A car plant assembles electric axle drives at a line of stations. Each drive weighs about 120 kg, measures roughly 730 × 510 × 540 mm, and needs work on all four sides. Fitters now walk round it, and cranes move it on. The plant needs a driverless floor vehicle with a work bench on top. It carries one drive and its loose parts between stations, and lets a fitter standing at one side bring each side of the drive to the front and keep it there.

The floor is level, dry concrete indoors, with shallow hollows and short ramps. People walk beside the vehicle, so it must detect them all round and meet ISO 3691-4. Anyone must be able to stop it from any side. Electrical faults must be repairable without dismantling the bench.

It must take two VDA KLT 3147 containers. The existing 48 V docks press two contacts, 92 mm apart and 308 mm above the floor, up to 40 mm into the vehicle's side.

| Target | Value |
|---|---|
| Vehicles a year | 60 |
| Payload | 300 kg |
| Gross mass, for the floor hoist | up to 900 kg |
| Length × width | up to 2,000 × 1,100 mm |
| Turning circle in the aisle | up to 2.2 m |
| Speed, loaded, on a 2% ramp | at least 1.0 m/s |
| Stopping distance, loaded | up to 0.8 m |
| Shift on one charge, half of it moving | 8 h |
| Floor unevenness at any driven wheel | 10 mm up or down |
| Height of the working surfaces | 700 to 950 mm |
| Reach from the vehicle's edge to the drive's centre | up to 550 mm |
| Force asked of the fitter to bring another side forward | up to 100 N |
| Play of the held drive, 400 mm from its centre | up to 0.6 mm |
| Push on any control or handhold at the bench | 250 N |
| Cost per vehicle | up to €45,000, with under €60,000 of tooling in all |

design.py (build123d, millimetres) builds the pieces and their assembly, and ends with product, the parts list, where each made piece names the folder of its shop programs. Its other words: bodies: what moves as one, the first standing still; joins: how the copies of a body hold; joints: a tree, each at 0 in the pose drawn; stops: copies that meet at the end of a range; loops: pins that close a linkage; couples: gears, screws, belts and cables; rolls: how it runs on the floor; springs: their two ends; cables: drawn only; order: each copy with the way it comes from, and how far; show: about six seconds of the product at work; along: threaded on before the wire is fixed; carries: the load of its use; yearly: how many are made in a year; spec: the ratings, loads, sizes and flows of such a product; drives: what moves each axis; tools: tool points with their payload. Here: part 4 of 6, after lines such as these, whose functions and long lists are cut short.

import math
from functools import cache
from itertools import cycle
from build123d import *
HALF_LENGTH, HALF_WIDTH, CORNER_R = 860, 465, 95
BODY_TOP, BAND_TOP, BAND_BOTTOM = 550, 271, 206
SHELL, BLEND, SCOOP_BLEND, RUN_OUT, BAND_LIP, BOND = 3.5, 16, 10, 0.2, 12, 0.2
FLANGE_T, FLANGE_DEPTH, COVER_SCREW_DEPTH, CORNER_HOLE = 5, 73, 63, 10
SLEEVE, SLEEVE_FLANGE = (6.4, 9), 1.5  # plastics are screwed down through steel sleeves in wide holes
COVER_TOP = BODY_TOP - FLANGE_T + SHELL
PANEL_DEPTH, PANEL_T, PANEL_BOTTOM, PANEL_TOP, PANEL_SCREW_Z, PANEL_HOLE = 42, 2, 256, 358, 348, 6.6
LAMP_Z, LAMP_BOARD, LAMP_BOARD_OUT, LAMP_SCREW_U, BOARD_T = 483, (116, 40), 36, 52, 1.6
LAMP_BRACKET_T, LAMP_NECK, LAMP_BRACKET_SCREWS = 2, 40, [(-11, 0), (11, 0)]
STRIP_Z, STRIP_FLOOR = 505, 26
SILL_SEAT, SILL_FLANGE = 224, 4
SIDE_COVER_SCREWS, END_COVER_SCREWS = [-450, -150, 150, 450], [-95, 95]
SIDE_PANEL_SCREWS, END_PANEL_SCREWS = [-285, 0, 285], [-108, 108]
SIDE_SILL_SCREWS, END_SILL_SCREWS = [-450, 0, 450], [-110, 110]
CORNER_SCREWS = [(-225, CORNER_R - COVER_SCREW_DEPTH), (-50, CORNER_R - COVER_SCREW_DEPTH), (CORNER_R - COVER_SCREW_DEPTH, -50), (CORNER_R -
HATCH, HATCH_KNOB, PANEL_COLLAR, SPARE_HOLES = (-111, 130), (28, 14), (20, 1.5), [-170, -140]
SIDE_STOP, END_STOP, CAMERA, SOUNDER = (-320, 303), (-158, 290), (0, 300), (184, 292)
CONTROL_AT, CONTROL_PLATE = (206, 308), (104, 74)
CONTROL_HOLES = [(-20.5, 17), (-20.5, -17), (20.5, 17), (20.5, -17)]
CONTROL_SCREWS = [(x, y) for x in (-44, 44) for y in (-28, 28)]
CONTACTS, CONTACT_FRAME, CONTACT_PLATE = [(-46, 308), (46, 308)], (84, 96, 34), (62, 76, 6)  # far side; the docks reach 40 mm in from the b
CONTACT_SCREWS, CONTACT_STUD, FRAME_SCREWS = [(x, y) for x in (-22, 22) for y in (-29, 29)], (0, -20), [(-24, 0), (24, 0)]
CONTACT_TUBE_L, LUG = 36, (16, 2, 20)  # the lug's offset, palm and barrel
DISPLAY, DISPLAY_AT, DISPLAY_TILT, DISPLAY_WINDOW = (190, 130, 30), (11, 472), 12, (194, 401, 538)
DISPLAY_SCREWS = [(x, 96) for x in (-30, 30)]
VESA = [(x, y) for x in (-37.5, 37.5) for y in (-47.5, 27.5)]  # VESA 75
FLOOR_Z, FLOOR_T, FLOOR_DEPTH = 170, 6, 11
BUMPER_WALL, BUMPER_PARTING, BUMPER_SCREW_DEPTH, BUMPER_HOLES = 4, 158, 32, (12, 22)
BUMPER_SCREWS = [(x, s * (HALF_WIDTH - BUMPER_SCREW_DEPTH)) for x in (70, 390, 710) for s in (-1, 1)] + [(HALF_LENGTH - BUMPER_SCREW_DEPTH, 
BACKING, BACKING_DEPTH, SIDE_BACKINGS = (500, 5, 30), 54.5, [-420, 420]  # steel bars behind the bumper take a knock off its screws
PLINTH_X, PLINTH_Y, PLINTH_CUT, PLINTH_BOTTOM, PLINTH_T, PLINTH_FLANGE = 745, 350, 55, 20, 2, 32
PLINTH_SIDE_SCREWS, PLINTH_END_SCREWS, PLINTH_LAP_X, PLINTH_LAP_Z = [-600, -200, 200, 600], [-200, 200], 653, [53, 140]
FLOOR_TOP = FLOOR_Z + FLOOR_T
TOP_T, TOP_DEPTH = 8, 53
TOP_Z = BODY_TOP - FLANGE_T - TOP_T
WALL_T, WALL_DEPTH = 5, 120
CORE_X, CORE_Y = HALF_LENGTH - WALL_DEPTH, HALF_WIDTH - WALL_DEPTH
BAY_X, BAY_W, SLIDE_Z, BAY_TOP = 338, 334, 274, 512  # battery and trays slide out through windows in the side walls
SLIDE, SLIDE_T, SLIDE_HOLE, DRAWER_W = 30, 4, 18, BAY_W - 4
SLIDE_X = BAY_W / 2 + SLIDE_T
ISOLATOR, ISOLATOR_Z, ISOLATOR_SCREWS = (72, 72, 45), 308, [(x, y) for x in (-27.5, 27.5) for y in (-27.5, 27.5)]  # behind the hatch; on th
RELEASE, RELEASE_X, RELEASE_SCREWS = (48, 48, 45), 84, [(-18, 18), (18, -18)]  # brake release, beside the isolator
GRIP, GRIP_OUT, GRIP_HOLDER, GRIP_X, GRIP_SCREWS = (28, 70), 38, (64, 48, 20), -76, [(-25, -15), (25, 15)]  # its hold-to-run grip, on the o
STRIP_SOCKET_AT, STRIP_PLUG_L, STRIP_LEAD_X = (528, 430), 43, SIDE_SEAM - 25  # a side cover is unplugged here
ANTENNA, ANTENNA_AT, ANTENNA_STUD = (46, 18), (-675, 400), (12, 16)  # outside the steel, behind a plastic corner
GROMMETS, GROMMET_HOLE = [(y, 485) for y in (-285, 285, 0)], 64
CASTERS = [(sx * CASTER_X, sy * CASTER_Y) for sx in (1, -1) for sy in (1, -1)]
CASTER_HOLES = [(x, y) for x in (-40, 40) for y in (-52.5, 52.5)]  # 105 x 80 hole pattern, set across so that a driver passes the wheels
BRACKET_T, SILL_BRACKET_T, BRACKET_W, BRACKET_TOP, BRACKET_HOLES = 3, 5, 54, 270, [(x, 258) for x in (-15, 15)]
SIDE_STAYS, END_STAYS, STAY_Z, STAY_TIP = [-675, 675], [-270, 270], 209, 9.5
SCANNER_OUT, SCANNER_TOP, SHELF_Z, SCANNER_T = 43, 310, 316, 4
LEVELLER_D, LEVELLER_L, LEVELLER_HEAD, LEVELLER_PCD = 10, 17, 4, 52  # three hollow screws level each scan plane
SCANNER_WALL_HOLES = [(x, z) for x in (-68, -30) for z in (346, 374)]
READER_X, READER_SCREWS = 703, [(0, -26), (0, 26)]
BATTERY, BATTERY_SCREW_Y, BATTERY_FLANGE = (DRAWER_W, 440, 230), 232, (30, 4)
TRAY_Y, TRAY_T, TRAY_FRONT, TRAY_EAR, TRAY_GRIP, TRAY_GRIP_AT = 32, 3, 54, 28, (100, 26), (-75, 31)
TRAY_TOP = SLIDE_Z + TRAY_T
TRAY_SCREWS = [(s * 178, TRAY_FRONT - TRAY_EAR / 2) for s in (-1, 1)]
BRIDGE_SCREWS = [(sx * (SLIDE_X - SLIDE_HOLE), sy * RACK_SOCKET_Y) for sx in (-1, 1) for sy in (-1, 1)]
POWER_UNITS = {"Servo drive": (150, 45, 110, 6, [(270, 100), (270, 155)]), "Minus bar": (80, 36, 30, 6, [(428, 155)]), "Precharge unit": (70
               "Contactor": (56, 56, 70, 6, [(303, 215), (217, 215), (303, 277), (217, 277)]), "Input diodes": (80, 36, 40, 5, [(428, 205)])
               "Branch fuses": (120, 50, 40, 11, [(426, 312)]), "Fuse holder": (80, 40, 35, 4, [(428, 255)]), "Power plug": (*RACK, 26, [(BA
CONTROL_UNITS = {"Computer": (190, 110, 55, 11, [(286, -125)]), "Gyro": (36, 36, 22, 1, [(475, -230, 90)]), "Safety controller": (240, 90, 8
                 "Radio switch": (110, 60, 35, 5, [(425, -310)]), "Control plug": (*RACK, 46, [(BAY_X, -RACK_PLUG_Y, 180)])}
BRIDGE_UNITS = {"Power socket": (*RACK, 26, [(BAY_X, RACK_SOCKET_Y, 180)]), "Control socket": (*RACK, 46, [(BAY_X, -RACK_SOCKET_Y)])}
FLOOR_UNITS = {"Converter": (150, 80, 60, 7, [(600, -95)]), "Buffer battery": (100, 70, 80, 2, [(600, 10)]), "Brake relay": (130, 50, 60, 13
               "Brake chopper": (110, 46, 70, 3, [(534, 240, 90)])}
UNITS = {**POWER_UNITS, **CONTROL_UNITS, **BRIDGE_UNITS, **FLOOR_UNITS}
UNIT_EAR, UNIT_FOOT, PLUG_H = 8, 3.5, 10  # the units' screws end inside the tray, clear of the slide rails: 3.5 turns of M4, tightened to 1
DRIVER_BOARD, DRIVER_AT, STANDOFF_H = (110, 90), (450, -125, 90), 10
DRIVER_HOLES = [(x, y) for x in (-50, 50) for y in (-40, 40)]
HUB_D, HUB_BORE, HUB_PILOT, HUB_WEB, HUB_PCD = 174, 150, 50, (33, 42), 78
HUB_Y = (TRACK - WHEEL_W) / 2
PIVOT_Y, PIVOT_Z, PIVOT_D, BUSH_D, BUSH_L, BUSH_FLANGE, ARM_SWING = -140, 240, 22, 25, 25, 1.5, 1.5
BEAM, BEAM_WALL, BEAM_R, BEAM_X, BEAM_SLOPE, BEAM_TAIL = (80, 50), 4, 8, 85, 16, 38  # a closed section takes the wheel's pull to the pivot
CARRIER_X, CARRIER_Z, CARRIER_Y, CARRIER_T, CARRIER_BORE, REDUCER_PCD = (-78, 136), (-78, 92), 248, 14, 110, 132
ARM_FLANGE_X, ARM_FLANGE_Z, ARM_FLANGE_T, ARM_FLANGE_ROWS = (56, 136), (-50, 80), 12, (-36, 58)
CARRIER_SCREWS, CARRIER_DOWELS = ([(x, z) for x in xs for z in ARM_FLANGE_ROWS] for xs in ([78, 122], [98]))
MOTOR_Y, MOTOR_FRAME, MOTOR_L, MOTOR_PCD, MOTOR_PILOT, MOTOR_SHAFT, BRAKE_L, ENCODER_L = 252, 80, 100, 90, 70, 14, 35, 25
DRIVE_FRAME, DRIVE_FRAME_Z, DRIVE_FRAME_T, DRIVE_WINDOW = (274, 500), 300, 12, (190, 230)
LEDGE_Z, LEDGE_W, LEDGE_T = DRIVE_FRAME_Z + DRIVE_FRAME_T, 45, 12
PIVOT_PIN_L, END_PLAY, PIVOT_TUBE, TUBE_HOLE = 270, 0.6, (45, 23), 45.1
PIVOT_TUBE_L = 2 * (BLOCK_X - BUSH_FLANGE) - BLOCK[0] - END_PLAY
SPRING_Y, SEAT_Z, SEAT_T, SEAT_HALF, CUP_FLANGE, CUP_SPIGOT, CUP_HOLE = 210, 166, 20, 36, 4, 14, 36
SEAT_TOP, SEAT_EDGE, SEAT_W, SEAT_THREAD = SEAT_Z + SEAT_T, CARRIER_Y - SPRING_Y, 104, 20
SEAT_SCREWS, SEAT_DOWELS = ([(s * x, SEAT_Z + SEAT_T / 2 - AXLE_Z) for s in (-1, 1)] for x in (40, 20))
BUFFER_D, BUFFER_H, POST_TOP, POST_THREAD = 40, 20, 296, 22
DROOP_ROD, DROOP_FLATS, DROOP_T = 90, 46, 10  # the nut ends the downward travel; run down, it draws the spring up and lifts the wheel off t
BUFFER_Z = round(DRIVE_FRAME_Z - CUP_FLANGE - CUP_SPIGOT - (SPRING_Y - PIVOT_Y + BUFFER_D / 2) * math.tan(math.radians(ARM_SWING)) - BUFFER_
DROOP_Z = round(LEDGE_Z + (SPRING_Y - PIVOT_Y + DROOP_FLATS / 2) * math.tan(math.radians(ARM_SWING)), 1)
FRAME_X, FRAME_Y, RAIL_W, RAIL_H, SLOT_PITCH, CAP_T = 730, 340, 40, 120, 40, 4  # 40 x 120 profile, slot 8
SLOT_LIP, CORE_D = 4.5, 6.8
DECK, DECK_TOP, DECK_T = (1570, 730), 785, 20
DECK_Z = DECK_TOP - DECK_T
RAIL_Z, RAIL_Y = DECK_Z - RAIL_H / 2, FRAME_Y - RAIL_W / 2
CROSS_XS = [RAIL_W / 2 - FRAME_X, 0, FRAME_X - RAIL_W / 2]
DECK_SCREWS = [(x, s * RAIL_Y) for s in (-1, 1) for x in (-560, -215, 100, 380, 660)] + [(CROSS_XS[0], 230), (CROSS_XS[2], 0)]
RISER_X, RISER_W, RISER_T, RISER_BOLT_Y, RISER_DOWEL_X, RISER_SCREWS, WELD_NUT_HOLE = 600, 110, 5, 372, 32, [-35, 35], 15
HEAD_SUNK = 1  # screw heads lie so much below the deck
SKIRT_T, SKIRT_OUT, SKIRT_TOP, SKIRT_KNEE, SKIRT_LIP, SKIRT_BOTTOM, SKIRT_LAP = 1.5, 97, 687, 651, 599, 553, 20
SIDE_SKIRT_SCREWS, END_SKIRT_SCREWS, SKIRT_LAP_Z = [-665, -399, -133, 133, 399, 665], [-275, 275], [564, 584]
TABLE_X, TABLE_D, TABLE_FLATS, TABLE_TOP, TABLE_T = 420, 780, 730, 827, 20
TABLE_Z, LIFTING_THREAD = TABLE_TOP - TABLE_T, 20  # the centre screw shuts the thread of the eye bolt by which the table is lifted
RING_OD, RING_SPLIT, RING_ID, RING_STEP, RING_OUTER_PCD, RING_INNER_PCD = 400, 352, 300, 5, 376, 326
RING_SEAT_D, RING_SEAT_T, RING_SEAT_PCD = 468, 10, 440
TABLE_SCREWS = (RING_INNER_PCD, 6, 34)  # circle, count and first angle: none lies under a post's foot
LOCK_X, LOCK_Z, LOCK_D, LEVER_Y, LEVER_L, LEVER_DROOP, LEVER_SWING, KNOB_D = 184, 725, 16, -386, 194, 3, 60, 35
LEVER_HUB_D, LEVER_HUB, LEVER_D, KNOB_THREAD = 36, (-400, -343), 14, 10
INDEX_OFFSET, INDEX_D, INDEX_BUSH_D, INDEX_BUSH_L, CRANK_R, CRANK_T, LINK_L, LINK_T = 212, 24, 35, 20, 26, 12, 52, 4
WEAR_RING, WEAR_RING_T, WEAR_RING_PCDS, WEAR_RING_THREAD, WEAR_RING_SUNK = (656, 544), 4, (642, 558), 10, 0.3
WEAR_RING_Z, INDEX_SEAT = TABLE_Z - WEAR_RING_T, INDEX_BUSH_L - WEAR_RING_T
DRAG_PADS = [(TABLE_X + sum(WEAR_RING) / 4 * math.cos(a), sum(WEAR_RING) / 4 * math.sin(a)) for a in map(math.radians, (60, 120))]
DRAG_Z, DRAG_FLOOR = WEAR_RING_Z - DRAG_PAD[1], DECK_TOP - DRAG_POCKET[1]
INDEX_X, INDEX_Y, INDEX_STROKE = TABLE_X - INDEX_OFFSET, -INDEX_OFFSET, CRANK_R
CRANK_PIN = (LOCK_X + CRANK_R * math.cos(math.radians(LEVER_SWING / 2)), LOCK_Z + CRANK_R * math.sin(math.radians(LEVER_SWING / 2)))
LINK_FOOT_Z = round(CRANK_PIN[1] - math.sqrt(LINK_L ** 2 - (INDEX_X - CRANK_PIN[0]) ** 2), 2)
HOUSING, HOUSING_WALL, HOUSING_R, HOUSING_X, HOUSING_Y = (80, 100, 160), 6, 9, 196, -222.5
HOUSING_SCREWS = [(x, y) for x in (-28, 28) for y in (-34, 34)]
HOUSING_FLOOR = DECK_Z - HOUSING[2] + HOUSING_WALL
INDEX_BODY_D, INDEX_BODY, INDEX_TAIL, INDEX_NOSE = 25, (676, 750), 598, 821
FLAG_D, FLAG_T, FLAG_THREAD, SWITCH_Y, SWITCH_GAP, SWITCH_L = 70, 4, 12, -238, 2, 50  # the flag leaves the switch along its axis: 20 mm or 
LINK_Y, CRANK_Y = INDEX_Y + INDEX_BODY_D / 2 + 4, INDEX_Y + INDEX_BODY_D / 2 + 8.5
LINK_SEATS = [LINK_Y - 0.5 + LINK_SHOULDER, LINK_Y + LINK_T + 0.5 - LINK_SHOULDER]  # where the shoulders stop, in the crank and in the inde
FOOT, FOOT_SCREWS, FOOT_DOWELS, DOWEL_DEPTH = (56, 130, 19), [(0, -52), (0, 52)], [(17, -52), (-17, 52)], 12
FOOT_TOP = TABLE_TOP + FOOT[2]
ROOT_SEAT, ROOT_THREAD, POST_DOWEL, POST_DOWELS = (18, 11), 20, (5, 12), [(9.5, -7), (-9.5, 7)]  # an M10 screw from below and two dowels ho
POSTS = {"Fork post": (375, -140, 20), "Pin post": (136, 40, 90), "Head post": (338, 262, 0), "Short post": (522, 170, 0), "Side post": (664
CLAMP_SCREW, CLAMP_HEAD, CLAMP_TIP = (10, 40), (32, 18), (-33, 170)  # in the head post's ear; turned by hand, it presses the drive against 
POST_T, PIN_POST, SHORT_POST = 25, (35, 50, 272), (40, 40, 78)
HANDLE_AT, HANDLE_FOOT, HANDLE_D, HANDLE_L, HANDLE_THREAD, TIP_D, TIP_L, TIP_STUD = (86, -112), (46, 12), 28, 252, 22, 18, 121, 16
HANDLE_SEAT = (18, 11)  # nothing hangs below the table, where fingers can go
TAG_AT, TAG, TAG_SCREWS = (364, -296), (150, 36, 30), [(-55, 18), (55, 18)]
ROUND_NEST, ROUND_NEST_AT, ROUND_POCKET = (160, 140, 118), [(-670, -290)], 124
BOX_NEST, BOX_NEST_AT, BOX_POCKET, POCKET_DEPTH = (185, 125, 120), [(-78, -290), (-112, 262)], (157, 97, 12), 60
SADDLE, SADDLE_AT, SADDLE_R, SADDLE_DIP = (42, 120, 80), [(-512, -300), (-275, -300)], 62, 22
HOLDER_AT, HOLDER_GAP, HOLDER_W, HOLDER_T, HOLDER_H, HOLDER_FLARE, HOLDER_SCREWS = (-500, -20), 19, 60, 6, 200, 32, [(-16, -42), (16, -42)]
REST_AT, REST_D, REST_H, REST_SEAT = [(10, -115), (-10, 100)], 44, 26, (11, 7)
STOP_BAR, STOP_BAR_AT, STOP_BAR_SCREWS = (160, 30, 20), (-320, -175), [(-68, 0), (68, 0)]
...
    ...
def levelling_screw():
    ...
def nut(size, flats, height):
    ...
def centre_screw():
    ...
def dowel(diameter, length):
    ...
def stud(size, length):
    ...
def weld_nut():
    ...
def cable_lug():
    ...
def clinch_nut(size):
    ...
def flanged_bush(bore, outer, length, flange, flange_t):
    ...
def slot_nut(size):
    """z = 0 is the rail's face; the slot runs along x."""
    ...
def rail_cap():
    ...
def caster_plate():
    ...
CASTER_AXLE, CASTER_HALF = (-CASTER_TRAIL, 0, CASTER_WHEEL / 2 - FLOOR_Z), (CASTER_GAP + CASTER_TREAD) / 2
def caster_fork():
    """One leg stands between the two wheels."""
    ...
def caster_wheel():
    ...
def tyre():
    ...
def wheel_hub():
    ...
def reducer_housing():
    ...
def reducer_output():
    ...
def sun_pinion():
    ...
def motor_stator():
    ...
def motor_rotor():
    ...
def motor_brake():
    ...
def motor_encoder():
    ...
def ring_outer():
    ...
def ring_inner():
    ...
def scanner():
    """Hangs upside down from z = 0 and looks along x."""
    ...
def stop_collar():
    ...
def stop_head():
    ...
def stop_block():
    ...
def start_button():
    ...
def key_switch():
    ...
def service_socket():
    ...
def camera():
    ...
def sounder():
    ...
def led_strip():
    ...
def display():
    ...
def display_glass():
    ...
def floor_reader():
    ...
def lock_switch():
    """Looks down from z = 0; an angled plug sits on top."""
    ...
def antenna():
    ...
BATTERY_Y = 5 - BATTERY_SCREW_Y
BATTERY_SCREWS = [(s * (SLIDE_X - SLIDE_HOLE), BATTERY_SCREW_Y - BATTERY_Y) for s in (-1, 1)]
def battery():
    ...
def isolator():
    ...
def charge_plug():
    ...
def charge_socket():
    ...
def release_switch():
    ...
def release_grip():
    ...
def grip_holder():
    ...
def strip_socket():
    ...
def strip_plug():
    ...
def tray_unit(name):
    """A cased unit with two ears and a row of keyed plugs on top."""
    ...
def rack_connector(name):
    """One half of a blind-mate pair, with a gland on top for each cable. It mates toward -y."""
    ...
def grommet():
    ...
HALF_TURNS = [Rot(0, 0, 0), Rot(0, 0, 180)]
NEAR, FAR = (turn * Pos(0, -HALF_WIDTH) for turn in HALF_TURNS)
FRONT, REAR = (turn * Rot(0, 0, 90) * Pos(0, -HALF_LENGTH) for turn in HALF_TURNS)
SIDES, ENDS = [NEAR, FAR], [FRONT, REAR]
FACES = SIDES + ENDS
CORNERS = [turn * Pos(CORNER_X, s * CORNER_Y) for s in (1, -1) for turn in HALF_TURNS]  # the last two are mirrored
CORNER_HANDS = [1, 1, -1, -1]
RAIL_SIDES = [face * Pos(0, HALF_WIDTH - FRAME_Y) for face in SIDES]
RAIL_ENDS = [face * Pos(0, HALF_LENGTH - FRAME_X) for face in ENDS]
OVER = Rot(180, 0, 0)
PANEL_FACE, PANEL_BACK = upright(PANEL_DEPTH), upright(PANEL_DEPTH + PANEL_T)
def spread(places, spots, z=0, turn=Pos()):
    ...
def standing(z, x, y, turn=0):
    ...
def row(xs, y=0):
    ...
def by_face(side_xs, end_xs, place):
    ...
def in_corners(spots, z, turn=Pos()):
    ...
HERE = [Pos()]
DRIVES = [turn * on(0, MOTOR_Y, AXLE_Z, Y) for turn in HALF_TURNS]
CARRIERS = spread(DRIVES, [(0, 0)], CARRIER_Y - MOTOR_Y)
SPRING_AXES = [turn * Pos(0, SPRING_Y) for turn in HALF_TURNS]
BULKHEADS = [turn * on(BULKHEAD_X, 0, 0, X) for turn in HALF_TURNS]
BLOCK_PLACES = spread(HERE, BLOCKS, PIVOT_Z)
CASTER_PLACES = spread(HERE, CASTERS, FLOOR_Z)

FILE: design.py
SILL_BRACKETS = by_face(SIDE_SILL_SCREWS, END_SILL_SCREWS, lambda x: Pos(x, 0))
STAYS = by_face(SIDE_STAYS, END_STAYS, lambda x: Pos(x, 0))
ISOLATOR_PLACE = NEAR * upright(WALL_DEPTH) * Pos(0, ISOLATOR_Z)
RELEASE_PLACE = ISOLATOR_PLACE * Pos(RELEASE_X, 0)
GRIP_PLACE = ISOLATOR_PLACE * Pos(GRIP_X, 0)
CHARGE_PLACE = HALF_TURNS[1] * ISOLATOR_PLACE
STRIP_SOCKETS = spread([face * upright(WALL_DEPTH) for face in SIDES], [STRIP_SOCKET_AT])
ANTENNAS = spread([face * upright(WALL_DEPTH) for face in SIDES], [ANTENNA_AT])
PANEL_FIXINGS = [*spread([face * PANEL_FACE for face in SIDES], row(SIDE_PANEL_SCREWS[::2], PANEL_SCREW_Z)), *spread([face * PANEL_FACE for face in ENDS], row(END_PANEL_SCREWS, PANEL_SCREW_Z))]
SCANNER_BRACKETS = by_face([CORE_X], [CORE_Y], lambda x: Pos(x, WALL_DEPTH))
STOPS = [face * PANEL_FACE * Pos(*spot) for face, spot in zip(FACES, [SIDE_STOP] * 2 + [END_STOP] * 2)]
CONTROLS = NEAR * PANEL_FACE * Pos(*CONTROL_AT)
CONTACT_PLACES = spread([FAR * PANEL_FACE], CONTACTS)
LUGS = spread(CONTACT_PLACES, [CONTACT_STUD], CONTACT_FRAME[2] - CONTACT_PLATE[2] - CONTACT_TUBE_L)
LAMP_BRACKETS = [corner * Rot(0, 0, 90 + 45 * hand) for corner, hand in zip(CORNERS, CORNER_HANDS)]
LAMPS = [place * LAMP_SEAT for place in LAMP_BRACKETS]
BAY = Pos(BAY_X, 0, SLIDE_Z)
DRIVER = standing(TRAY_TOP + STANDOFF_H - TRAY_T, *DRIVER_AT)
BATTERY_PLACE = Pos(-BAY_X, BATTERY_Y, SLIDE_Z)
RISERS = spread(RAIL_SIDES, row([-RISER_X, RISER_X]))
SKIRT_CORNERS = [turn * Pos(FRAME_X, s * FRAME_Y) * Rot(0, 0, 45 * (s - 1)) for s in (1, -1) for turn in HALF_TURNS]
SKIRT_LAPS = spread([corner * face for corner in SKIRT_CORNERS for face in SKIRT_CORNER_FACES], [(0, z) for z in SKIRT_LAP_Z])
SKIRT_FIXINGS = [face * upright(0) * Pos(x, RAIL_Z - SLOT_PITCH) for faces, xs in ((RAIL_SIDES, SIDE_SKIRT_SCREWS), (RAIL_ENDS, END_SKIRT_SCREWS)) for face in faces for x in xs]
PLINTH_SIDES = [face * Pos(0, HALF_WIDTH - PLINTH_Y) for face in SIDES]
PLINTH_ENDS = [face * Pos(0, HALF_LENGTH - PLINTH_X) for face in ENDS]
PLINTH_LAPS = spread([face * upright(0) for face in PLINTH_SIDES], row([-PLINTH_LAP_X, PLINTH_LAP_X], PLINTH_LAP_Z[1]))
PLINTH_BRACES = [end * brace for end in PLINTH_ENDS for brace in BRACES]
RING = Pos(TABLE_X, 0, DECK_Z)
CRANK_WAY = Vector(CRANK_PIN[0] - LOCK_X, 0, CRANK_PIN[1] - LOCK_Z).normalized()
on_lock = lambda y: on(LOCK_X, y, LOCK_Z, Y, CRANK_WAY)
LEVER = on_lock(LEVER_HUB[0]) * LEVER_SEAT
LINK_WAY = Vector(INDEX_X - CRANK_PIN[0], 0, LINK_FOOT_Z - CRANK_PIN[1]).normalized()
FEET = [standing(TABLE_TOP, *place) for place in POSTS.values()]
post_at = lambda name: Pos(*POSTS[name][:2], FOOT_TOP)
pin_at = lambda name: post_at(name) * Pos(0, 0, PINNED_POSTS[name][2])
PIN_LINE = pin_at("Short post").position - pin_at("Pin post").position  # the diamond pin is free along it
HOLDERS = [standing(DECK_TOP, *place) for place in HOLDER_PLACES]

AT = {
    "Floor plate": [Pos(0, 0, FLOOR_Z)],
    "Caster pad": spread(HERE, CASTERS, FLOOR_TOP),
    "Bumper backing": by_face(SIDE_BACKINGS, [0], lambda x: Pos(x, BACKING_DEPTH + BACKING[1] / 2, FLOOR_Z - BACKING[2] / 2)),
    "Bulkhead": BULKHEADS,
    "Drive ledge": spread(HALF_TURNS, [(0, 0)], LEDGE_Z),
    "Side wall": [face * upright(WALL_DEPTH + WALL_T) for face in SIDES],
    "Slide rail": [Pos(x, 0, SLIDE_Z - SLIDE_T) * turn * Pos(SLIDE_X, 0) * Rot(0, 0, 90) for x in (-BAY_X, BAY_X) for turn in HALF_TURNS],
    "End wall": [face * upright(WALL_DEPTH + WALL_T) for face in ENDS],
    "Top plate": [Pos(0, 0, TOP_Z)],
    "Grommet": spread(BULKHEADS, GROMMETS),
    "Arm beam": [turn * on(BEAM_X, PIVOT_Y, PIVOT_Z, X) * Rot(0, 0, -BEAM_SLOPE) for turn in HALF_TURNS],
    "Pivot tube": [turn * on(-PIVOT_TUBE_L / 2, PIVOT_Y, PIVOT_Z, X) for turn in HALF_TURNS],
    "Arm flange": spread(CARRIERS, [(0, 0)], -ARM_FLANGE_T),
    "Drive carrier": CARRIERS,
    "Carrier dowel": spread(CARRIERS, CARRIER_DOWEL_HOLES, -DOWEL_DEPTH),
    "Carrier screw": spread(CARRIERS, on_drive(CARRIER_SCREWS + SEAT_SCREWS), CARRIER_T),
    "Spring seat": spread(SPRING_AXES, [(0, 0)], SEAT_Z),
    "Pivot bush": [turn * on(s * PIVOT_TUBE_L / 2, PIVOT_Y, PIVOT_Z, s * X) for turn in HALF_TURNS for s in (-1, 1)],
    "Pivot pin": [turn * on(-PIVOT_PIN_L / 2, PIVOT_Y, PIVOT_Z, X) for turn in HALF_TURNS],
    "Pivot block": BLOCK_PLACES,
    "Pin set screw": spread(BLOCK_PLACES, [(0, 0)], -(PIVOT_D - 0.05) / 2 - 12, OVER),
    "Block dowel": spread(BLOCK_PLACES, BLOCK_DOWELS, BLOCK_TOP - DOWEL_DEPTH),
    "Block screw": spread(BLOCK_PLACES, BLOCK_SCREWS, BLOCK_TOP + DRIVE_FRAME_T),
    "Drive frame": [Pos(0, 0, DRIVE_FRAME_Z)],
    "Drive frame dowel": spread(HERE, DRIVE_DOWELS, DRIVE_FRAME_Z),
    "Drive frame screw": spread(HERE, DRIVE_SCREWS, DRIVE_FRAME_Z, OVER),
    "Spring post": spread(SPRING_AXES, [(0, 0)], SEAT_TOP),
    "Post screw": spread(SPRING_AXES, [(0, 0)], SEAT_Z, OVER),
    "Buffer": spread(SPRING_AXES, [(0, 0)], BUFFER_Z),
    "Arm spring": spread(SPRING_AXES, [(0, 0)], SEAT_TOP + CUP_FLANGE),
    "Spring cup": spread(SPRING_AXES, [(0, 0)], DRIVE_FRAME_Z - CUP_FLANGE - CUP_SPIGOT),
    "Droop nut": spread(SPRING_AXES, [(0, 0)], DROOP_Z),
    "Droop rod": spread(SPRING_AXES, [(0, 0)], POST_TOP - POST_THREAD + 2 + DROOP_ROD),
    "Droop lock nut": spread(SPRING_AXES, [(0, 0)], DROOP_Z + DROOP_T),
    **{name: DRIVES for name in ("Reducer housing", "Reducer output", "Sun pinion", "Motor stator", "Motor rotor", "Motor brake", "Motor encoder")},
    "Reducer screw": spread(CARRIERS, circle_of(REDUCER_PCD, 4, 45), 0, OVER),
    "Motor screw": spread(DRIVES, circle_of(MOTOR_PCD, 4, 45), -10, OVER),
    **{name: spread(DRIVES, [(0, 0)], HUB_Y - MOTOR_Y) for name in ("Wheel hub", "Tyre")},
    "Wheel screw": spread(DRIVES, circle_of(HUB_PCD, 8), HUB_Y + HUB_WEB[1] - MOTOR_Y),
    "Caster plate": CASTER_PLACES,
    "Caster fork": CASTER_PLACES,
    "Caster wheel": [place * on(*CASTER_AXLE, Y) * Pos(0, 0, s * CASTER_HALF) for place in CASTER_PLACES for s in (-1, 1)],
    "Caster screw": spread(CASTER_PLACES, CASTER_HOLES, -6, OVER),
    "Floor reader": [Pos(READER_X, 0, FLOOR_Z)],
    "Reader screw": spread([Pos(READER_X, 0)], READER_SCREWS, FLOOR_TOP),
    "Side plinth": PLINTH_SIDES,
    "End plinth": PLINTH_ENDS,
    "Plinth screw": spread(PLINTH_SIDES, row(PLINTH_SIDE_SCREWS, -18), FLOOR_Z - PLINTH_T, OVER) + spread(PLINTH_ENDS, row(PLINTH_END_SCREWS, -18), FLOOR_Z - PLINTH_T, OVER),
    "Plinth lap screw": PLINTH_LAPS + [brace * BRACE_SCREWS[-1] for brace in PLINTH_BRACES],
    "Plinth nut": spread(PLINTH_LAPS, [(0, 0)], -2 * PLINTH_T, OVER),
    "Plinth brace": PLINTH_BRACES,
    "Brace screw": [brace * seat for brace in PLINTH_BRACES for seat in BRACE_SCREWS[:-1]],
    "Bumper": HALF_TURNS,
    "Bumper sleeve": spread(HALF_TURNS, BUMPER_SCREWS, FLOOR_Z - BUMPER_WALL, OVER),
    "Bumper screw": spread(HALF_TURNS, BUMPER_SCREWS, FLOOR_Z - BUMPER_WALL - SLEEVE_FLANGE, OVER),
    "Battery": [BATTERY_PLACE],
    "Battery stop screw": spread([BATTERY_PLACE], [(x, -BATTERY_SCREW_Y - BATTERY_Y) for x, _ in BATTERY_SCREWS]),
    "Battery screw": spread([BATTERY_PLACE], BATTERY_SCREWS, BATTERY_FLANGE[1]),
    "Isolator": [ISOLATOR_PLACE],
    "Isolator screw": spread([ISOLATOR_PLACE, CHARGE_PLACE], ISOLATOR_SCREWS, ISOLATOR[2]),
    "Release switch": [RELEASE_PLACE],
    "Release switch screw": spread([RELEASE_PLACE], RELEASE_SCREWS, RELEASE[2]),
    "Grip holder": [GRIP_PLACE],
    "Release grip": [GRIP_PLACE],
    "Grip holder screw": spread([GRIP_PLACE], GRIP_SCREWS, GRIP_HOLDER[2]),
    "Charge socket": [CHARGE_PLACE],
    "Charge plug": [CHARGE_PLACE],
    "Antenna": ANTENNAS,
    "Antenna nut": spread(ANTENNAS, [(0, 0)], -WALL_T, OVER),
    "Strip socket": STRIP_SOCKETS,
    "Strip plug": STRIP_SOCKETS,
    "Strip socket nut": spread(STRIP_SOCKETS, [(0, 0)], -WALL_T, OVER),
    "Power tray": [BAY],
    "Control tray": [BAY],
    "Tray screw": [BAY * on(x, s * (CORE_Y + TRAY_T), z, s * Y) for s in (1, -1) for x, z in TRAY_SCREWS],
    "Socket bridge": [BAY],
    "Bridge screw": spread([BAY], BRIDGE_SCREWS, TRAY_T),
    "Socket screw": spread(HERE, unit_screws(BRIDGE_UNITS), TRAY_TOP + UNIT_FOOT),
    **{name: [standing(FLOOR_TOP if name in FLOOR_UNITS else TRAY_TOP, *place) for place in unit[4]] for name, unit in UNITS.items()},
    "Power unit screw": spread(HERE, unit_screws(POWER_UNITS), TRAY_TOP + UNIT_FOOT),
    "Control unit screw": spread(HERE, unit_screws(CONTROL_UNITS), TRAY_TOP + UNIT_FOOT),
    "Floor unit screw": spread(HERE, unit_screws(FLOOR_UNITS), FLOOR_TOP + UNIT_FOOT),
    "Standoff": spread([DRIVER], DRIVER_HOLES, -STANDOFF_H),
    "Driver board": [DRIVER],
    "Driver screw": spread([DRIVER], DRIVER_HOLES, BOARD_T),
    "Scanner bracket": SCANNER_BRACKETS,
    "Scanner": spread(SCANNER_BRACKETS, [(SCANNER_OUT, -SCANNER_OUT)], SCANNER_TOP, Rot(0, 0, -45)),
    "Levelling screw": spread(SCANNER_BRACKETS, SCANNER_HOLES, SCANNER_TOP + LEVELLER_L),
    "Levelling nut": spread(SCANNER_BRACKETS, SCANNER_HOLES, SHELF_Z + SCANNER_T),
    "Scanner screw": spread(SCANNER_BRACKETS, SCANNER_HOLES, SCANNER_TOP + LEVELLER_L + LEVELLER_HEAD),
    "Scanner bracket screw": spread([place * upright(-SCANNER_T) for place in SCANNER_BRACKETS], SCANNER_WALL_HOLES),
    "Sill bracket": SILL_BRACKETS,
    "Sill bracket screw": spread([place * upright(WALL_DEPTH - SILL_BRACKET_T) for place in SILL_BRACKETS], BRACKET_HOLES),
    "Corner stay": STAYS,
    "Stay screw": spread([place * upright(WALL_DEPTH - BRACKET_T) for place in STAYS], BRACKET_HOLES),
    "Side sill": SIDES,
    "End sill": ENDS,
    "Sill screw": spread(SILL_BRACKETS, [(0, COVER_SCREW_DEPTH)], SILL_SEAT + SILL_FLANGE),
    "Stop panel": [NEAR * PANEL_BACK],
    "Hatch": [NEAR * PANEL_BACK],
    "Control panel": [NEAR * PANEL_BACK],
    "Charging panel": [FAR * PANEL_BACK],
    "End panel": [face * PANEL_BACK for face in ENDS],
    "Panel screw": spread(PANEL_FIXINGS, [(0, 0)], PANEL_COLLAR[1]),
    "Panel collar": PANEL_FIXINGS,
    "Hatch knob": spread([NEAR * PANEL_FACE], row(SIDE_PANEL_SCREWS[1:2], PANEL_SCREW_Z)),
    "Panel nut": by_face(SIDE_PANEL_SCREWS, END_PANEL_SCREWS, lambda x: PANEL_BACK * Pos(x, PANEL_SCREW_Z, -FLANGE_T) * OVER),
    **{name: STOPS for name in ("Stop collar", "Stop button", "Stop contact block")},
    "Control plate": [CONTROLS],
    "Control plate nut": spread([CONTROLS], CONTROL_SCREWS, -PANEL_T, OVER),
    "Control plate screw": spread([CONTROLS], CONTROL_SCREWS, PANEL_T),
    "Start button": spread([CONTROLS], CONTROL_HOLES[:1], PANEL_T),
    "Key switch": spread([CONTROLS], CONTROL_HOLES[1:2], PANEL_T),
    "Service socket": spread([CONTROLS], CONTROL_HOLES[2:], PANEL_T),
    "Ring nut": spread([CONTROLS], CONTROL_HOLES, 0, OVER),
    "Camera": spread([face * PANEL_FACE for face in ENDS], [CAMERA]),
    "Camera nut": spread([face * PANEL_BACK for face in ENDS], [CAMERA], 0, OVER),
    "Sounder": spread([face * PANEL_BACK for face in ENDS], [SOUNDER]),
    "Plus contact frame": CONTACT_PLACES[1:],
    "Minus contact frame": CONTACT_PLACES[:1],
    "Contact plate": spread(CONTACT_PLACES, [(0, 0)], CONTACT_FRAME[2] - CONTACT_PLATE[2]),
    "Contact insert": [spot for place in CONTACT_PLACES for spot in spread([place], CONTACT_SCREWS, CONTACT_FRAME[2] - CONTACT_PLATE[2]) + spread([place], FRAME_SCREWS, 0, OVER)],
    "Contact screw": spread(CONTACT_PLACES, CONTACT_SCREWS, CONTACT_FRAME[2]),
    "Contact stud": spread(CONTACT_PLACES, [CONTACT_STUD], CONTACT_FRAME[2]),
    "Contact tube": spread(CONTACT_PLACES, [CONTACT_STUD], CONTACT_FRAME[2] - CONTACT_PLATE[2], OVER),
    "Cable lug": LUGS,
    "Contact nut": spread(LUGS, [(0, 0)], -LUG[1], OVER),
    "Frame screw": spread(CONTACT_PLACES, FRAME_SCREWS, -PANEL_T, OVER),
    "Side cover": SIDES,
    "Front cover": [FRONT],
    "Rear cover": [REAR],
    "Light strip": SIDES,
    "LED strip": [face * upright(STRIP_FLOOR) * Pos(0, STRIP_Z) for face in SIDES],
    "Cover screw": by_face(SIDE_COVER_SCREWS, END_COVER_SCREWS, lambda x: Pos(x, COVER_SCREW_DEPTH, BODY_TOP)),
    "Display": [FRONT * DISPLAY_FACE],
    "Display glass": [FRONT * DISPLAY_FACE],
    "Display bracket": [FRONT],
    "Display screw": spread([FRONT * DISPLAY_FACE], VESA, -DISPLAY[2] - BRACKET_T, OVER),
    "Display bracket screw": spread([FRONT], DISPLAY_SCREWS, TOP_Z + TOP_T),
    "Display bracket nut": spread([FRONT], DISPLAY_SCREWS, TOP_Z - BRACKET_T, OVER),
    **{name: CORNERS[:2] for name in ("Corner cover", "Corner band", "Lamp lens")},
    **{name: CORNERS[2:] for name in ("Mirrored corner cover", "Mirrored corner band", "Mirrored lamp lens")},
    "Lamp bracket": LAMP_BRACKETS,
    "Lamp bracket nut": spread(LAMP_BRACKETS, LAMP_BRACKET_SCREWS, TOP_Z - LAMP_BRACKET_T, OVER),
    "Lamp bracket screw": spread(LAMP_BRACKETS, LAMP_BRACKET_SCREWS, TOP_Z + TOP_T),
    "Lamp standoff": spread(LAMPS, LAMP_SCREWS, -BOARD_T - STANDOFF_H),
    "Lamp board": spread(LAMPS, [(0, 0)], -BOARD_T),
    "Lamp screw": spread(LAMPS, LAMP_SCREWS),

    "Corner sleeve": in_corners(CORNER_SCREWS, COVER_TOP),
    "Corner screw": in_corners(CORNER_SCREWS, COVER_TOP + SLEEVE_FLANGE),
    "Near rail": [Pos(0, -RAIL_Y, RAIL_Z)],
    "Far rail": [Pos(0, RAIL_Y, RAIL_Z)],
    "Cross rail": spread(HERE, row(CROSS_XS), RAIL_Z, Rot(0, 0, 90)),
    "Connector screw": [on(x, s * (FRAME_Y - RAIL_W + SLOT_LIP), RAIL_Z + z, s * Y) for x, z in CONNECTORS for s in (-1, 1)],
    "Rail cap": [on(sx * (FRAME_X - CAP_T), sy * RAIL_Y, RAIL_Z, sx * X) for sx in (1, -1) for sy in (-1, 1)],
    "Deck nut": [Pos(x, y, DECK_Z) * Rot(0, 0, 90 * (abs(y) < RAIL_Y)) for x, y in DECK_SCREWS],
    "Deck screw": spread(HERE, DECK_SCREWS, DECK_TOP - HEAD_SUNK),
    "Riser": RISERS,
    "Riser nut": spread(RISERS, row(RISER_SCREWS, RAIL_W / 2), DECK_Z - RAIL_H, OVER),
    "Riser screw": spread(RISERS, row(RISER_SCREWS, RAIL_W / 2), DECK_Z - RAIL_H - RISER_T, OVER),
    "Module bolt": spread(RISERS, [(0, FRAME_Y - RISER_BOLT_Y)], TOP_Z + TOP_T + RISER_T),
    "Module nut": spread(RISERS, [(0, FRAME_Y - RISER_BOLT_Y)], TOP_Z, OVER),
    "Module dowel": spread(HERE, MODULE_DOWELS, TOP_Z),
    "Side skirt": RAIL_SIDES,
    "End skirt": RAIL_ENDS,
    "Skirt corner": SKIRT_CORNERS,
    "Skirt nut": SKIRT_FIXINGS,
    "Skirt screw": spread(SKIRT_FIXINGS, [(0, 0)], SKIRT_T),
    "Skirt lap nut": spread(SKIRT_LAPS, [(0, 0)], -SKIRT_T, OVER),
    "Skirt lap screw": spread(SKIRT_LAPS, [(0, 0)], SKIRT_T),
    "Deck plate": [Pos(0, 0, DECK_Z)],
    "Ring seat": [RING * Pos(0, 0, -RING_SEAT_T)],
    "Seat screw": spread([RING], RING_SEAT_SCREWS, -RING_SEAT_T, OVER),
    "Outer ring": [RING],
    "Inner ring": [RING],
    "Ring screw": spread([RING], circle_of(RING_OUTER_PCD, 8), -RING_SEAT_T, OVER),
    "Turntable": [Pos(TABLE_X, 0, TABLE_Z)],
    "Table screw": spread([Pos(TABLE_X, 0)], circle_of(*TABLE_SCREWS), TABLE_TOP),
    "Centre screw": [Pos(TABLE_X, 0, TABLE_TOP)],
    "Index bush": spread([Pos(TABLE_X, 0)], INDEX_HOLES, WEAR_RING_Z),
    "Wear ring": [Pos(TABLE_X, 0, TABLE_Z) * OVER],
    "Wear ring screw": spread([Pos(TABLE_X, 0)], WEAR_RING_SCREWS, WEAR_RING_Z + WEAR_RING_SUNK, OVER),
    "Drag spring": spread(HERE, DRAG_PADS, DRAG_FLOOR),
    "Drag pad": spread(HERE, DRAG_PADS, DRAG_Z),
    "Lock housing": [Pos(HOUSING_X, HOUSING_Y, HOUSING_Z)],
    "Housing screw": spread([Pos(HOUSING_X, HOUSING_Y)], HOUSING_SCREWS, DECK_TOP - HEAD_SUNK),
    "Lock bush": [on(LOCK_X, HOUSING_Y + s * HOUSING[1] / 2, LOCK_Z, s * Y) for s in (-1, 1)],
    "Lock switch": [Pos(INDEX_X, SWITCH_Y, INDEX_TAIL + SWITCH_GAP)],
    "Switch nut": [Pos(INDEX_X, SWITCH_Y, HOUSING_FLOOR)],
    "Pin guide": [Pos(INDEX_X, INDEX_Y, INDEX_BODY[1])],
    "Index pin": [Pos(INDEX_X, INDEX_Y, INDEX_TAIL)],
    "Switch flag": [Pos(INDEX_X, INDEX_Y, INDEX_TAIL - FLAG_T)],
    "Flag screw": [Pos(INDEX_X, INDEX_Y, INDEX_TAIL - FLAG_T) * OVER],
    "Lock spring": [Pos(INDEX_X, INDEX_Y, HOUSING_FLOOR)],
    "Link screw": [on(CRANK_PIN[0], LINK_SEATS[0], CRANK_PIN[1], -Y), on(INDEX_X, LINK_SEATS[1], LINK_FOOT_Z, Y)],
    "Lock link": [on(CRANK_PIN[0], LINK_Y, CRANK_PIN[1], Y, LINK_WAY)],
    "Lock crank": [on_lock(CRANK_Y)],
    "Crank stop": [on(x, HOUSING_Y - HOUSING[1] / 2, z, Y) for x, z in CRANK_STOPS],
    "Lock shaft": [on_lock(SHAFT_START)],
    "Shaft clip": [on_lock(CLIP_Y)],
    "Crank cross pin": [on_lock(CRANK_Y + CRANK_T / 2) * on(0, -14, 0, Y)],
    "Hub cross pin": [on_lock(HUB_PIN_Y) * on(0, -LEVER_HUB_D / 2 + 2, 0, Y)],
    "Lever hub": [on_lock(LEVER_HUB[0])],
    "Lever rod": [LEVER * Pos(0, 0, -ROD_IN_HUB)],
    "Lever nut": [LEVER],
    "Lever knob": [LEVER * Pos(0, 0, KNOB_AT)],
    "Post foot": FEET,
    "Post dowel": spread(FEET, POST_DOWELS, FOOT[2] - POST_DOWEL[1] / 2),
    "Post root screw": spread(FEET, [(0, 0)], ROOT_SEAT[1], OVER),
    **{name: [post_at(name) * upright(POST_T / 2)] for name in ("Fork post", "Head post", "Side post")},
    "Pin post": [post_at("Pin post")],
    "Clamp screw": [post_at("Head post") * on(CLAMP_TIP[0] - CLAMP_SCREW[1], 0, CLAMP_TIP[1], -X)],
    "Locating pin": [pin_at("Pin post")],
    "Diamond pin": [pin_at("Short post") * Rot(0, 0, math.degrees(math.atan2(PIN_LINE.Y, PIN_LINE.X)))],
    "Short post": [post_at("Short post")],
    "Foot screw": spread(HERE, FOOT_HOLES, FOOT_TOP),
    "Foot dowel": spread(HERE, FOOT_DOWEL_HOLES, TABLE_TOP - DOWEL_DEPTH),
    "Handle foot": [Pos(*HANDLE_AT, TABLE_TOP)],
    "Handle bar": [Pos(*HANDLE_AT, TABLE_TOP + HANDLE_FOOT[1])],
    "Handle screw": [Pos(*HANDLE_AT, TABLE_Z + HANDLE_SEAT[1]) * OVER],
    "Handle stud": [Pos(*HANDLE_AT, TABLE_TOP + HANDLE_FOOT[1] + HANDLE_L + 15)],
    "Handle tip": [Pos(*HANDLE_AT, TABLE_TOP + HANDLE_FOOT[1] + HANDLE_L)],
    "Tag holder": [Pos(*TAG_AT, TABLE_TOP)],
    "Tag screw": spread([Pos(*TAG_AT)], TAG_SCREWS, TABLE_TOP + SKIRT_T),
    "Round nest": spread(HERE, ROUND_NEST_AT, DECK_TOP),
    "Box nest": spread(HERE, BOX_NEST_AT, DECK_TOP),
    "Saddle": spread(HERE, SADDLE_AT, DECK_TOP),
    "Nest screw": spread(HERE, NEST_HOLES, DECK_Z, OVER),
    "Flared holder": HOLDERS,
    "Holder screw": spread(HOLDERS, HOLDER_SCREWS, HOLDER_T),
    "Rest button": spread(HERE, REST_AT, DECK_TOP),
    "Rest screw": spread(HERE, REST_AT, DECK_TOP + REST_H - REST_SEAT[1]),
    "Stop bar": [Pos(*STOP_BAR_AT, DECK_TOP + STOP_BAR[2] / 2)],
    "Stop bar screw": spread([Pos(*STOP_BAR_AT)], STOP_BAR_SCREWS, DECK_TOP + STOP_BAR[2]),
    "Container pin": spread(HERE, BIN_PINS, DECK_TOP),
    "Yellow container": spread(HERE, BIN_AT[:1], DECK_TOP),
    "Blue container": spread(HERE, BIN_AT[1:], DECK_TOP),
    "Workpiece": HERE,
    "Workpiece loom": HERE,
    "Workpiece cap": [Pos(592, 40, 1382)],
}


def placed(name, piece):
    return [place * piece for place in AT[name]]


if __name__ == "__main__":
    assembly = Compound(children=[
        *placed("Floor plate", make_floor_plate()),  # Floor plate
        *placed("Caster pad", make_caster_pad()),  # Caster pad
        *placed("Bumper backing", make_bumper_backing()),  # Bumper backing
        *placed("Bulkhead", make_bulkhead()),  # Bulkhead
        *placed("Drive ledge", make_drive_ledge()),  # Drive ledge
        *placed("Side wall", make_side_wall()),  # Side wall
        *placed("Slide rail", make_slide_rail()),  # Slide rail
        *placed("End wall", make_end_wall()),  # End wall
        *placed("Top plate", make_top_plate()),  # Top plate
        *placed("Grommet", grommet()),  # Grommet
        *placed("Arm beam", make_arm_beam()),  # Arm beam
        *placed("Pivot tube", make_pivot_tube()),  # Pivot tube
        *placed("Arm flange", make_arm_flange()),  # Arm flange
        *placed("Drive carrier", make_drive_carrier()),  # Drive carrier
        *placed("Carrier dowel", dowel(8, 20)),  # Carrier dowel
        *placed("Carrier screw", cap_screw(10, 30)),  # Carrier screw
        *placed("Spring seat", make_spring_seat()),  # Spring seat
        *placed("Pivot bush", flanged_bush(PIVOT_D, BUSH_D, BUSH_L, 32, BUSH_FLANGE)),  # Pivot bush
        *placed("Pivot pin", make_pivot_pin()),  # Pivot pin
        *placed("Pivot block", make_pivot_block()),  # Pivot block
        *placed("Pin set screw", set_screw(8, 12)),  # Pin set screw
        *placed("Block dowel", dowel(8, 20)),  # Block dowel
        *placed("Block screw", cap_screw(10, 30)),  # Block screw
        *placed("Drive frame", make_drive_frame()),  # Drive frame
        *placed("Drive frame dowel", dowel(10, 24)),  # Drive frame dowel
        *placed("Drive frame screw", cap_screw(10, 25)),  # Drive frame screw
        *placed("Spring post", make_spring_post()),  # Spring post
        *placed("Post screw", cap_screw(10, 35)),  # Post screw
        *placed("Buffer", sleeve(BUFFER_D, 19.4, BUFFER_H)),  # Buffer
        *placed("Arm spring", make_arm_spring()),  # Arm spring
        *placed("Spring cup", make_spring_cup()),  # Spring cup
        *placed("Droop nut", make_droop_nut()),  # Droop nut
        *placed("Droop rod", stud(12, DROOP_ROD)),  # Droop rod
        *placed("Droop lock nut", nut(12, 18, 10.8)),  # Droop lock nut
        *placed("Reducer housing", reducer_housing()),  # Reducer housing
        *placed("Reducer output", reducer_output()),  # Reducer output
        *placed("Sun pinion", sun_pinion()),  # Sun pinion
        *placed("Motor stator", motor_stator()),  # Motor stator
        *placed("Motor rotor", motor_rotor()),  # Motor rotor
        *placed("Motor brake", motor_brake()),  # Motor brake
        *placed("Motor encoder", motor_encoder()),  # Motor encoder
        *placed("Reducer screw", cap_screw(10, 30)),  # Reducer screw
        *placed("Motor screw", cap_screw(5, 20)),  # Motor screw
        *placed("Wheel hub", wheel_hub()),  # Wheel hub
        *placed("Tyre", tyre()),  # Tyre
        *placed("Wheel screw", cap_screw(6, 20)),  # Wheel screw
        *placed("Caster plate", caster_plate()),  # Caster plate
        *placed("Caster fork", caster_fork()),  # Caster fork
        *placed("Caster wheel", caster_wheel()),  # Caster wheel
        *placed("Caster screw", cap_screw(10, 25)),  # Caster screw
        *placed("Floor reader", floor_reader()),  # Floor reader
        *placed("Reader screw", cap_screw(5, 16)),  # Reader screw
        *placed("Side plinth", make_side_plinth()),  # Side plinth
        *placed("End plinth", make_end_plinth()),  # End plinth
        *placed("Plinth screw", cap_screw(6, 8)),  # Plinth screw
        *placed("Plinth lap screw", button_screw(5, 8)),  # Plinth lap screw
        *placed("Plinth nut", clinch_nut(5)),  # Plinth nut
        *placed("Plinth brace", make_plinth_brace()),  # Plinth brace
        *placed("Brace screw", button_screw(5, 8)),  # Brace screw
        *placed("Bumper", make_bumper()),  # Bumper
        *placed("Bumper sleeve", flanged_bush(*SLEEVE, BUMPER_WALL, 20, SLEEVE_FLANGE)),  # Bumper sleeve
        *placed("Bumper screw", cap_screw(6, 12)),  # Bumper screw
        *placed("Battery", battery()),  # Battery
        *placed("Battery stop screw", cap_screw(6, 8)),  # Battery stop screw
        *placed("Battery screw", cap_screw(6, 10)),  # Battery screw
        *placed("Isolator", isolator()),  # Isolator
        *placed("Isolator screw", cap_screw(5, 50)),  # Isolator screw
        *placed("Release switch", release_switch()),  # Release switch
        *placed("Release switch screw", cap_screw(5, 50)),  # Release switch screw
        *placed("Grip holder", grip_holder()),  # Grip holder
        *placed("Release grip", release_grip()),  # Release grip
        *placed("Grip holder screw", cap_screw(5, 25)),  # Grip holder screw
        *placed("Charge socket", charge_socket()),  # Charge socket
        *placed("Charge plug", charge_plug()),  # Charge plug
        *placed("Antenna", antenna()),  # Antenna
        *placed("Antenna nut", nut(12, 17, 4)),  # Antenna nut
        *placed("Strip socket", strip_socket()),  # Strip socket
        *placed("Strip plug", strip_plug()),  # Strip plug
        *placed("Strip socket nut", nut(12, 17, 4)),  # Strip socket nut
        *placed("Power tray", make_power_tray()),  # Power tray
        *placed("Control tray", make_control_tray()),  # Control tray
        *placed("Tray screw", cap_screw(6, 10)),  # Tray screw
        *placed("Socket bridge", make_socket_bridge()),  # Socket bridge
        *placed("Bridge screw", cap_screw(6, 10)),  # Bridge screw
        *placed("Socket screw", cap_screw(4, 6)),  # Socket screw
        *placed("Power socket", rack_connector("Power socket")),  # Power socket
        *placed("Control socket", rack_connector("Control socket")),  # Control socket
        *placed("Power plug", rack_connector("Power plug")),  # Power plug
        *placed("Control plug", rack_connector("Control plug")),  # Control plug
        *placed("Servo drive", tray_unit("Servo drive")),  # Servo drive
        *placed("Converter", tray_unit("Converter")),  # Converter
        *placed("Contactor", tray_unit("Contactor")),  # Contactor
        *placed("Fuse holder", tray_unit("Fuse holder")),  # Fuse holder
        *placed("Branch fuses", tray_unit("Branch fuses")),  # Branch fuses
        *placed("Minus bar", tray_unit("Minus bar")),  # Minus bar
        *placed("Precharge unit", tray_unit("Precharge unit")),  # Precharge unit
        *placed("Input diodes", tray_unit("Input diodes")),  # Input diodes
        *placed("Brake chopper", tray_unit("Brake chopper")),  # Brake chopper
        *placed("Buffer battery", tray_unit("Buffer battery")),  # Buffer battery
        *placed("Brake relay", tray_unit("Brake relay")),  # Brake relay
        *placed("Computer", tray_unit("Computer")),  # Computer
        *placed("Safety controller", tray_unit("Safety controller")),  # Safety controller
        *placed("Radio switch", tray_unit("Radio switch")),  # Radio switch
        *placed("Gyro", tray_unit("Gyro")),  # Gyro
        *placed("Power unit screw", cap_screw(4, 6)),  # Power unit screw
        *placed("Control unit screw", cap_screw(4, 6)),  # Control unit screw
        *placed("Floor unit screw", cap_screw(4, 8)),  # Floor unit screw
        *placed("Standoff", sleeve(4.2, 3, STANDOFF_H)),  # Standoff
        *placed("Driver board", make_driver_board()),  # Driver board
        *placed("Driver screw", cap_screw(3, 6)),  # Driver screw
        *placed("Scanner bracket", make_scanner_bracket()),  # Scanner bracket
        *placed("Scanner", scanner()),  # Scanner
        *placed("Levelling screw", levelling_screw()),  # Levelling screw
        *placed("Levelling nut", nut(LEVELLER_D, 16, 5)),  # Levelling nut
        *placed("Scanner screw", cap_screw(5, 30)),  # Scanner screw
        *placed("Scanner bracket screw", cap_screw(5, 10)),  # Scanner bracket screw
        *placed("Sill bracket", make_sill_bracket()),  # Sill bracket
        *placed("Sill bracket screw", cap_screw(5, 10)),  # Sill bracket screw
        *placed("Corner stay", make_corner_stay()),  # Corner stay
        *placed("Stay screw", cap_screw(5, 8)),  # Stay screw
        *placed("Side sill", make_side_sill()),  # Side sill
        *placed("End sill", make_end_sill()),  # End sill
        *placed("Sill screw", button_screw(5, 10)),  # Sill screw
        *placed("Stop panel", make_stop_panel()),  # Stop panel
        *placed("Hatch", make_hatch()),  # Hatch
        *placed("Control panel", make_control_panel()),  # Control panel
        *placed("Charging panel", make_charging_panel()),  # Charging panel
        *placed("End panel", make_end_panel()),  # End panel
        *placed("Panel screw", button_screw(5, 12)),  # Panel screw
        *placed("Panel collar", panel_collar()),  # Panel collar
        *placed("Hatch knob", knurled_screw()),  # Hatch knob
        *placed("Panel nut", clinch_nut(5)),  # Panel nut
        *placed("Stop collar", stop_collar()),  # Stop collar
        *placed("Stop button", stop_head()),  # Stop button
        *placed("Stop contact block", stop_block()),  # Stop contact block
        *placed("Control plate", make_control_plate()),  # Control plate
        *placed("Control plate nut", clinch_nut(4)),  # Control plate nut
        *placed("Control plate screw", button_screw(4, 8)),  # Control plate screw
        *placed("Start button", start_button()),  # Start button
        *placed("Key switch", key_switch()),  # Key switch
        *placed("Service socket", service_socket()),  # Service socket
        *placed("Ring nut", nut(22, 26, 4)),  # Ring nut
        *placed("Camera", camera()),  # Camera
        *placed("Camera nut", nut(30, 36, 5)),  # Camera nut
        *placed("Sounder", sounder()),  # Sounder
        *placed("Plus contact frame", make_contact_frame()),  # Plus contact frame
        *placed("Minus contact frame", make_contact_frame()),  # Minus contact frame
        *placed("Contact plate", make_contact_plate()),  # Contact plate
        *placed("Contact insert", sleeve(5, 4, 6, -6)),  # Contact insert
        *placed("Contact screw", sunk_screw(4, 12)),  # Contact screw
        *placed("Contact stud", sunk_screw(6, 50)),  # Contact stud
        *placed("Contact tube", sleeve(9.6, 6.4, CONTACT_TUBE_L)),  # Contact tube
        *placed("Cable lug", cable_lug()),  # Cable lug
        *placed("Contact nut", nut(6, 10, 5.2)),  # Contact nut
        *placed("Frame screw", cap_screw(4, 8)),  # Frame screw
        *placed("Side cover", make_side_cover()),  # Side cover
        *placed("Front cover", make_front_cover()),  # Front cover
        *placed("Rear cover", make_rear_cover()),  # Rear cover
        *placed("Light strip", make_light_strip()),  # Light strip
        *placed("LED strip", led_strip()),  # LED strip
        *placed("Cover screw", button_screw(6, 12)),  # Cover screw
        *placed("Display", display()),  # Display
        *placed("Display glass", display_glass()),  # Display glass
        *placed("Display bracket", make_display_bracket()),  # Display bracket
        *placed("Display screw", cap_screw(4, 10)),  # Display screw
        *placed("Display bracket screw", button_screw(5, 16)),  # Display bracket screw
        *placed("Display bracket nut", clinch_nut(5)),  # Display bracket nut
        *placed("Corner cover", make_corner_cover()),  # Corner cover
        *placed("Corner band", make_corner_band()),  # Corner band
        *placed("Lamp lens", make_lamp_lens()),  # Lamp lens
        *placed("Mirrored corner cover", make_mirrored_corner_cover()),  # Mirrored corner cover
        *placed("Mirrored corner band", make_mirrored_corner_band()),  # Mirrored corner band
        *placed("Mirrored lamp lens", make_mirrored_lamp_lens()),  # Mirrored lamp lens
        *placed("Lamp bracket", make_lamp_bracket()),  # Lamp bracket
        *placed("Lamp bracket nut", clinch_nut(5)),  # Lamp bracket nut
        *placed("Lamp bracket screw", button_screw(5, 16)),  # Lamp bracket screw
        *placed("Lamp standoff", sleeve(4.2, 3, STANDOFF_H)),  # Lamp standoff
        *placed("Lamp board", make_lamp_board()),  # Lamp board
        *placed("Lamp screw", cap_screw(3, 6)),  # Lamp screw
        *placed("Corner sleeve", flanged_bush(*SLEEVE, SHELL, 14, SLEEVE_FLANGE)),  # Corner sleeve
        *placed("Corner screw", button_screw(6, 12)),  # Corner screw
        *placed("Near rail", make_near_rail()),  # Near rail
        *placed("Far rail", make_far_rail()),  # Far rail
        *placed("Cross rail", make_cross_rail()),  # Cross rail
        *placed("Connector screw", button_screw(8, 20)),  # Connector screw
        *placed("Rail cap", rail_cap()),  # Rail cap
        *placed("Deck nut", slot_nut(8)),  # Deck nut
        *placed("Deck screw", sunk_screw(8, 30)),  # Deck screw
        *placed("Riser", make_riser()),  # Riser
        *placed("Riser nut", slot_nut(8)),  # Riser nut
        *placed("Riser screw", cap_screw(8, 16)),  # Riser screw
        *placed("Module bolt", cap_screw(12, 25)),  # Module bolt
        *placed("Module nut", weld_nut()),  # Module nut
        *placed("Module dowel", dowel(10, 20)),  # Module dowel
        *placed("Side skirt", make_side_skirt()),  # Side skirt
        *placed("End skirt", make_end_skirt()),  # End skirt
        *placed("Skirt corner", make_skirt_corner()),  # Skirt corner
        *placed("Skirt nut", slot_nut(6)),  # Skirt nut
        *placed("Skirt screw", button_screw(6, 12)),  # Skirt screw
        *placed("Skirt lap nut", clinch_nut(4)),  # Skirt lap nut
        *placed("Skirt lap screw", button_screw(4, 6)),  # Skirt lap screw
        *placed("Deck plate", make_deck_plate()),  # Deck plate
        *placed("Ring seat", make_ring_seat()),  # Ring seat
        *placed("Seat screw", cap_screw(8, 25)),  # Seat screw
        *placed("Outer ring", ring_outer()),  # Outer ring
        *placed("Inner ring", ring_inner()),  # Inner ring
        *placed("Ring screw", cap_screw(8, 25)),  # Ring screw
        *placed("Turntable", make_turntable()),  # Turntable
        *placed("Table screw", sunk_screw(8, 35)),  # Table screw
        *placed("Centre screw", centre_screw()),  # Centre screw
        *placed("Index bush", make_index_bush()),  # Index bush
        *placed("Wear ring", make_wear_ring()),  # Wear ring
        *placed("Wear ring screw", sunk_screw(4, 12)),  # Wear ring screw
        *placed("Drag spring", make_drag_spring()),  # Drag spring
        *placed("Drag pad", make_drag_pad()),  # Drag pad
        *placed("Lock housing", make_lock_housing()),  # Lock housing
        *placed("Housing screw", sunk_screw(6, 25)),  # Housing screw
        *placed("Lock bush", flanged_bush(LOCK_D, LOCK_BUSH_D, HOUSING_WALL, 24, 1)),  # Lock bush
        *placed("Lock switch", lock_switch()),  # Lock switch
        *placed("Switch nut", nut(12, 17, 4)),  # Switch nut
        *placed("Pin guide", make_pin_guide()),  # Pin guide
        *placed("Index pin", make_index_pin()),  # Index pin
        *placed("Switch flag", make_switch_flag()),  # Switch flag
        *placed("Flag screw", cap_screw(6, 14)),  # Flag screw
        *placed("Lock spring", make_lock_spring()),  # Lock spring
        *placed("Link screw", shoulder_screw()),  # Link screw
        *placed("Lock link", make_lock_link()),  # Lock link
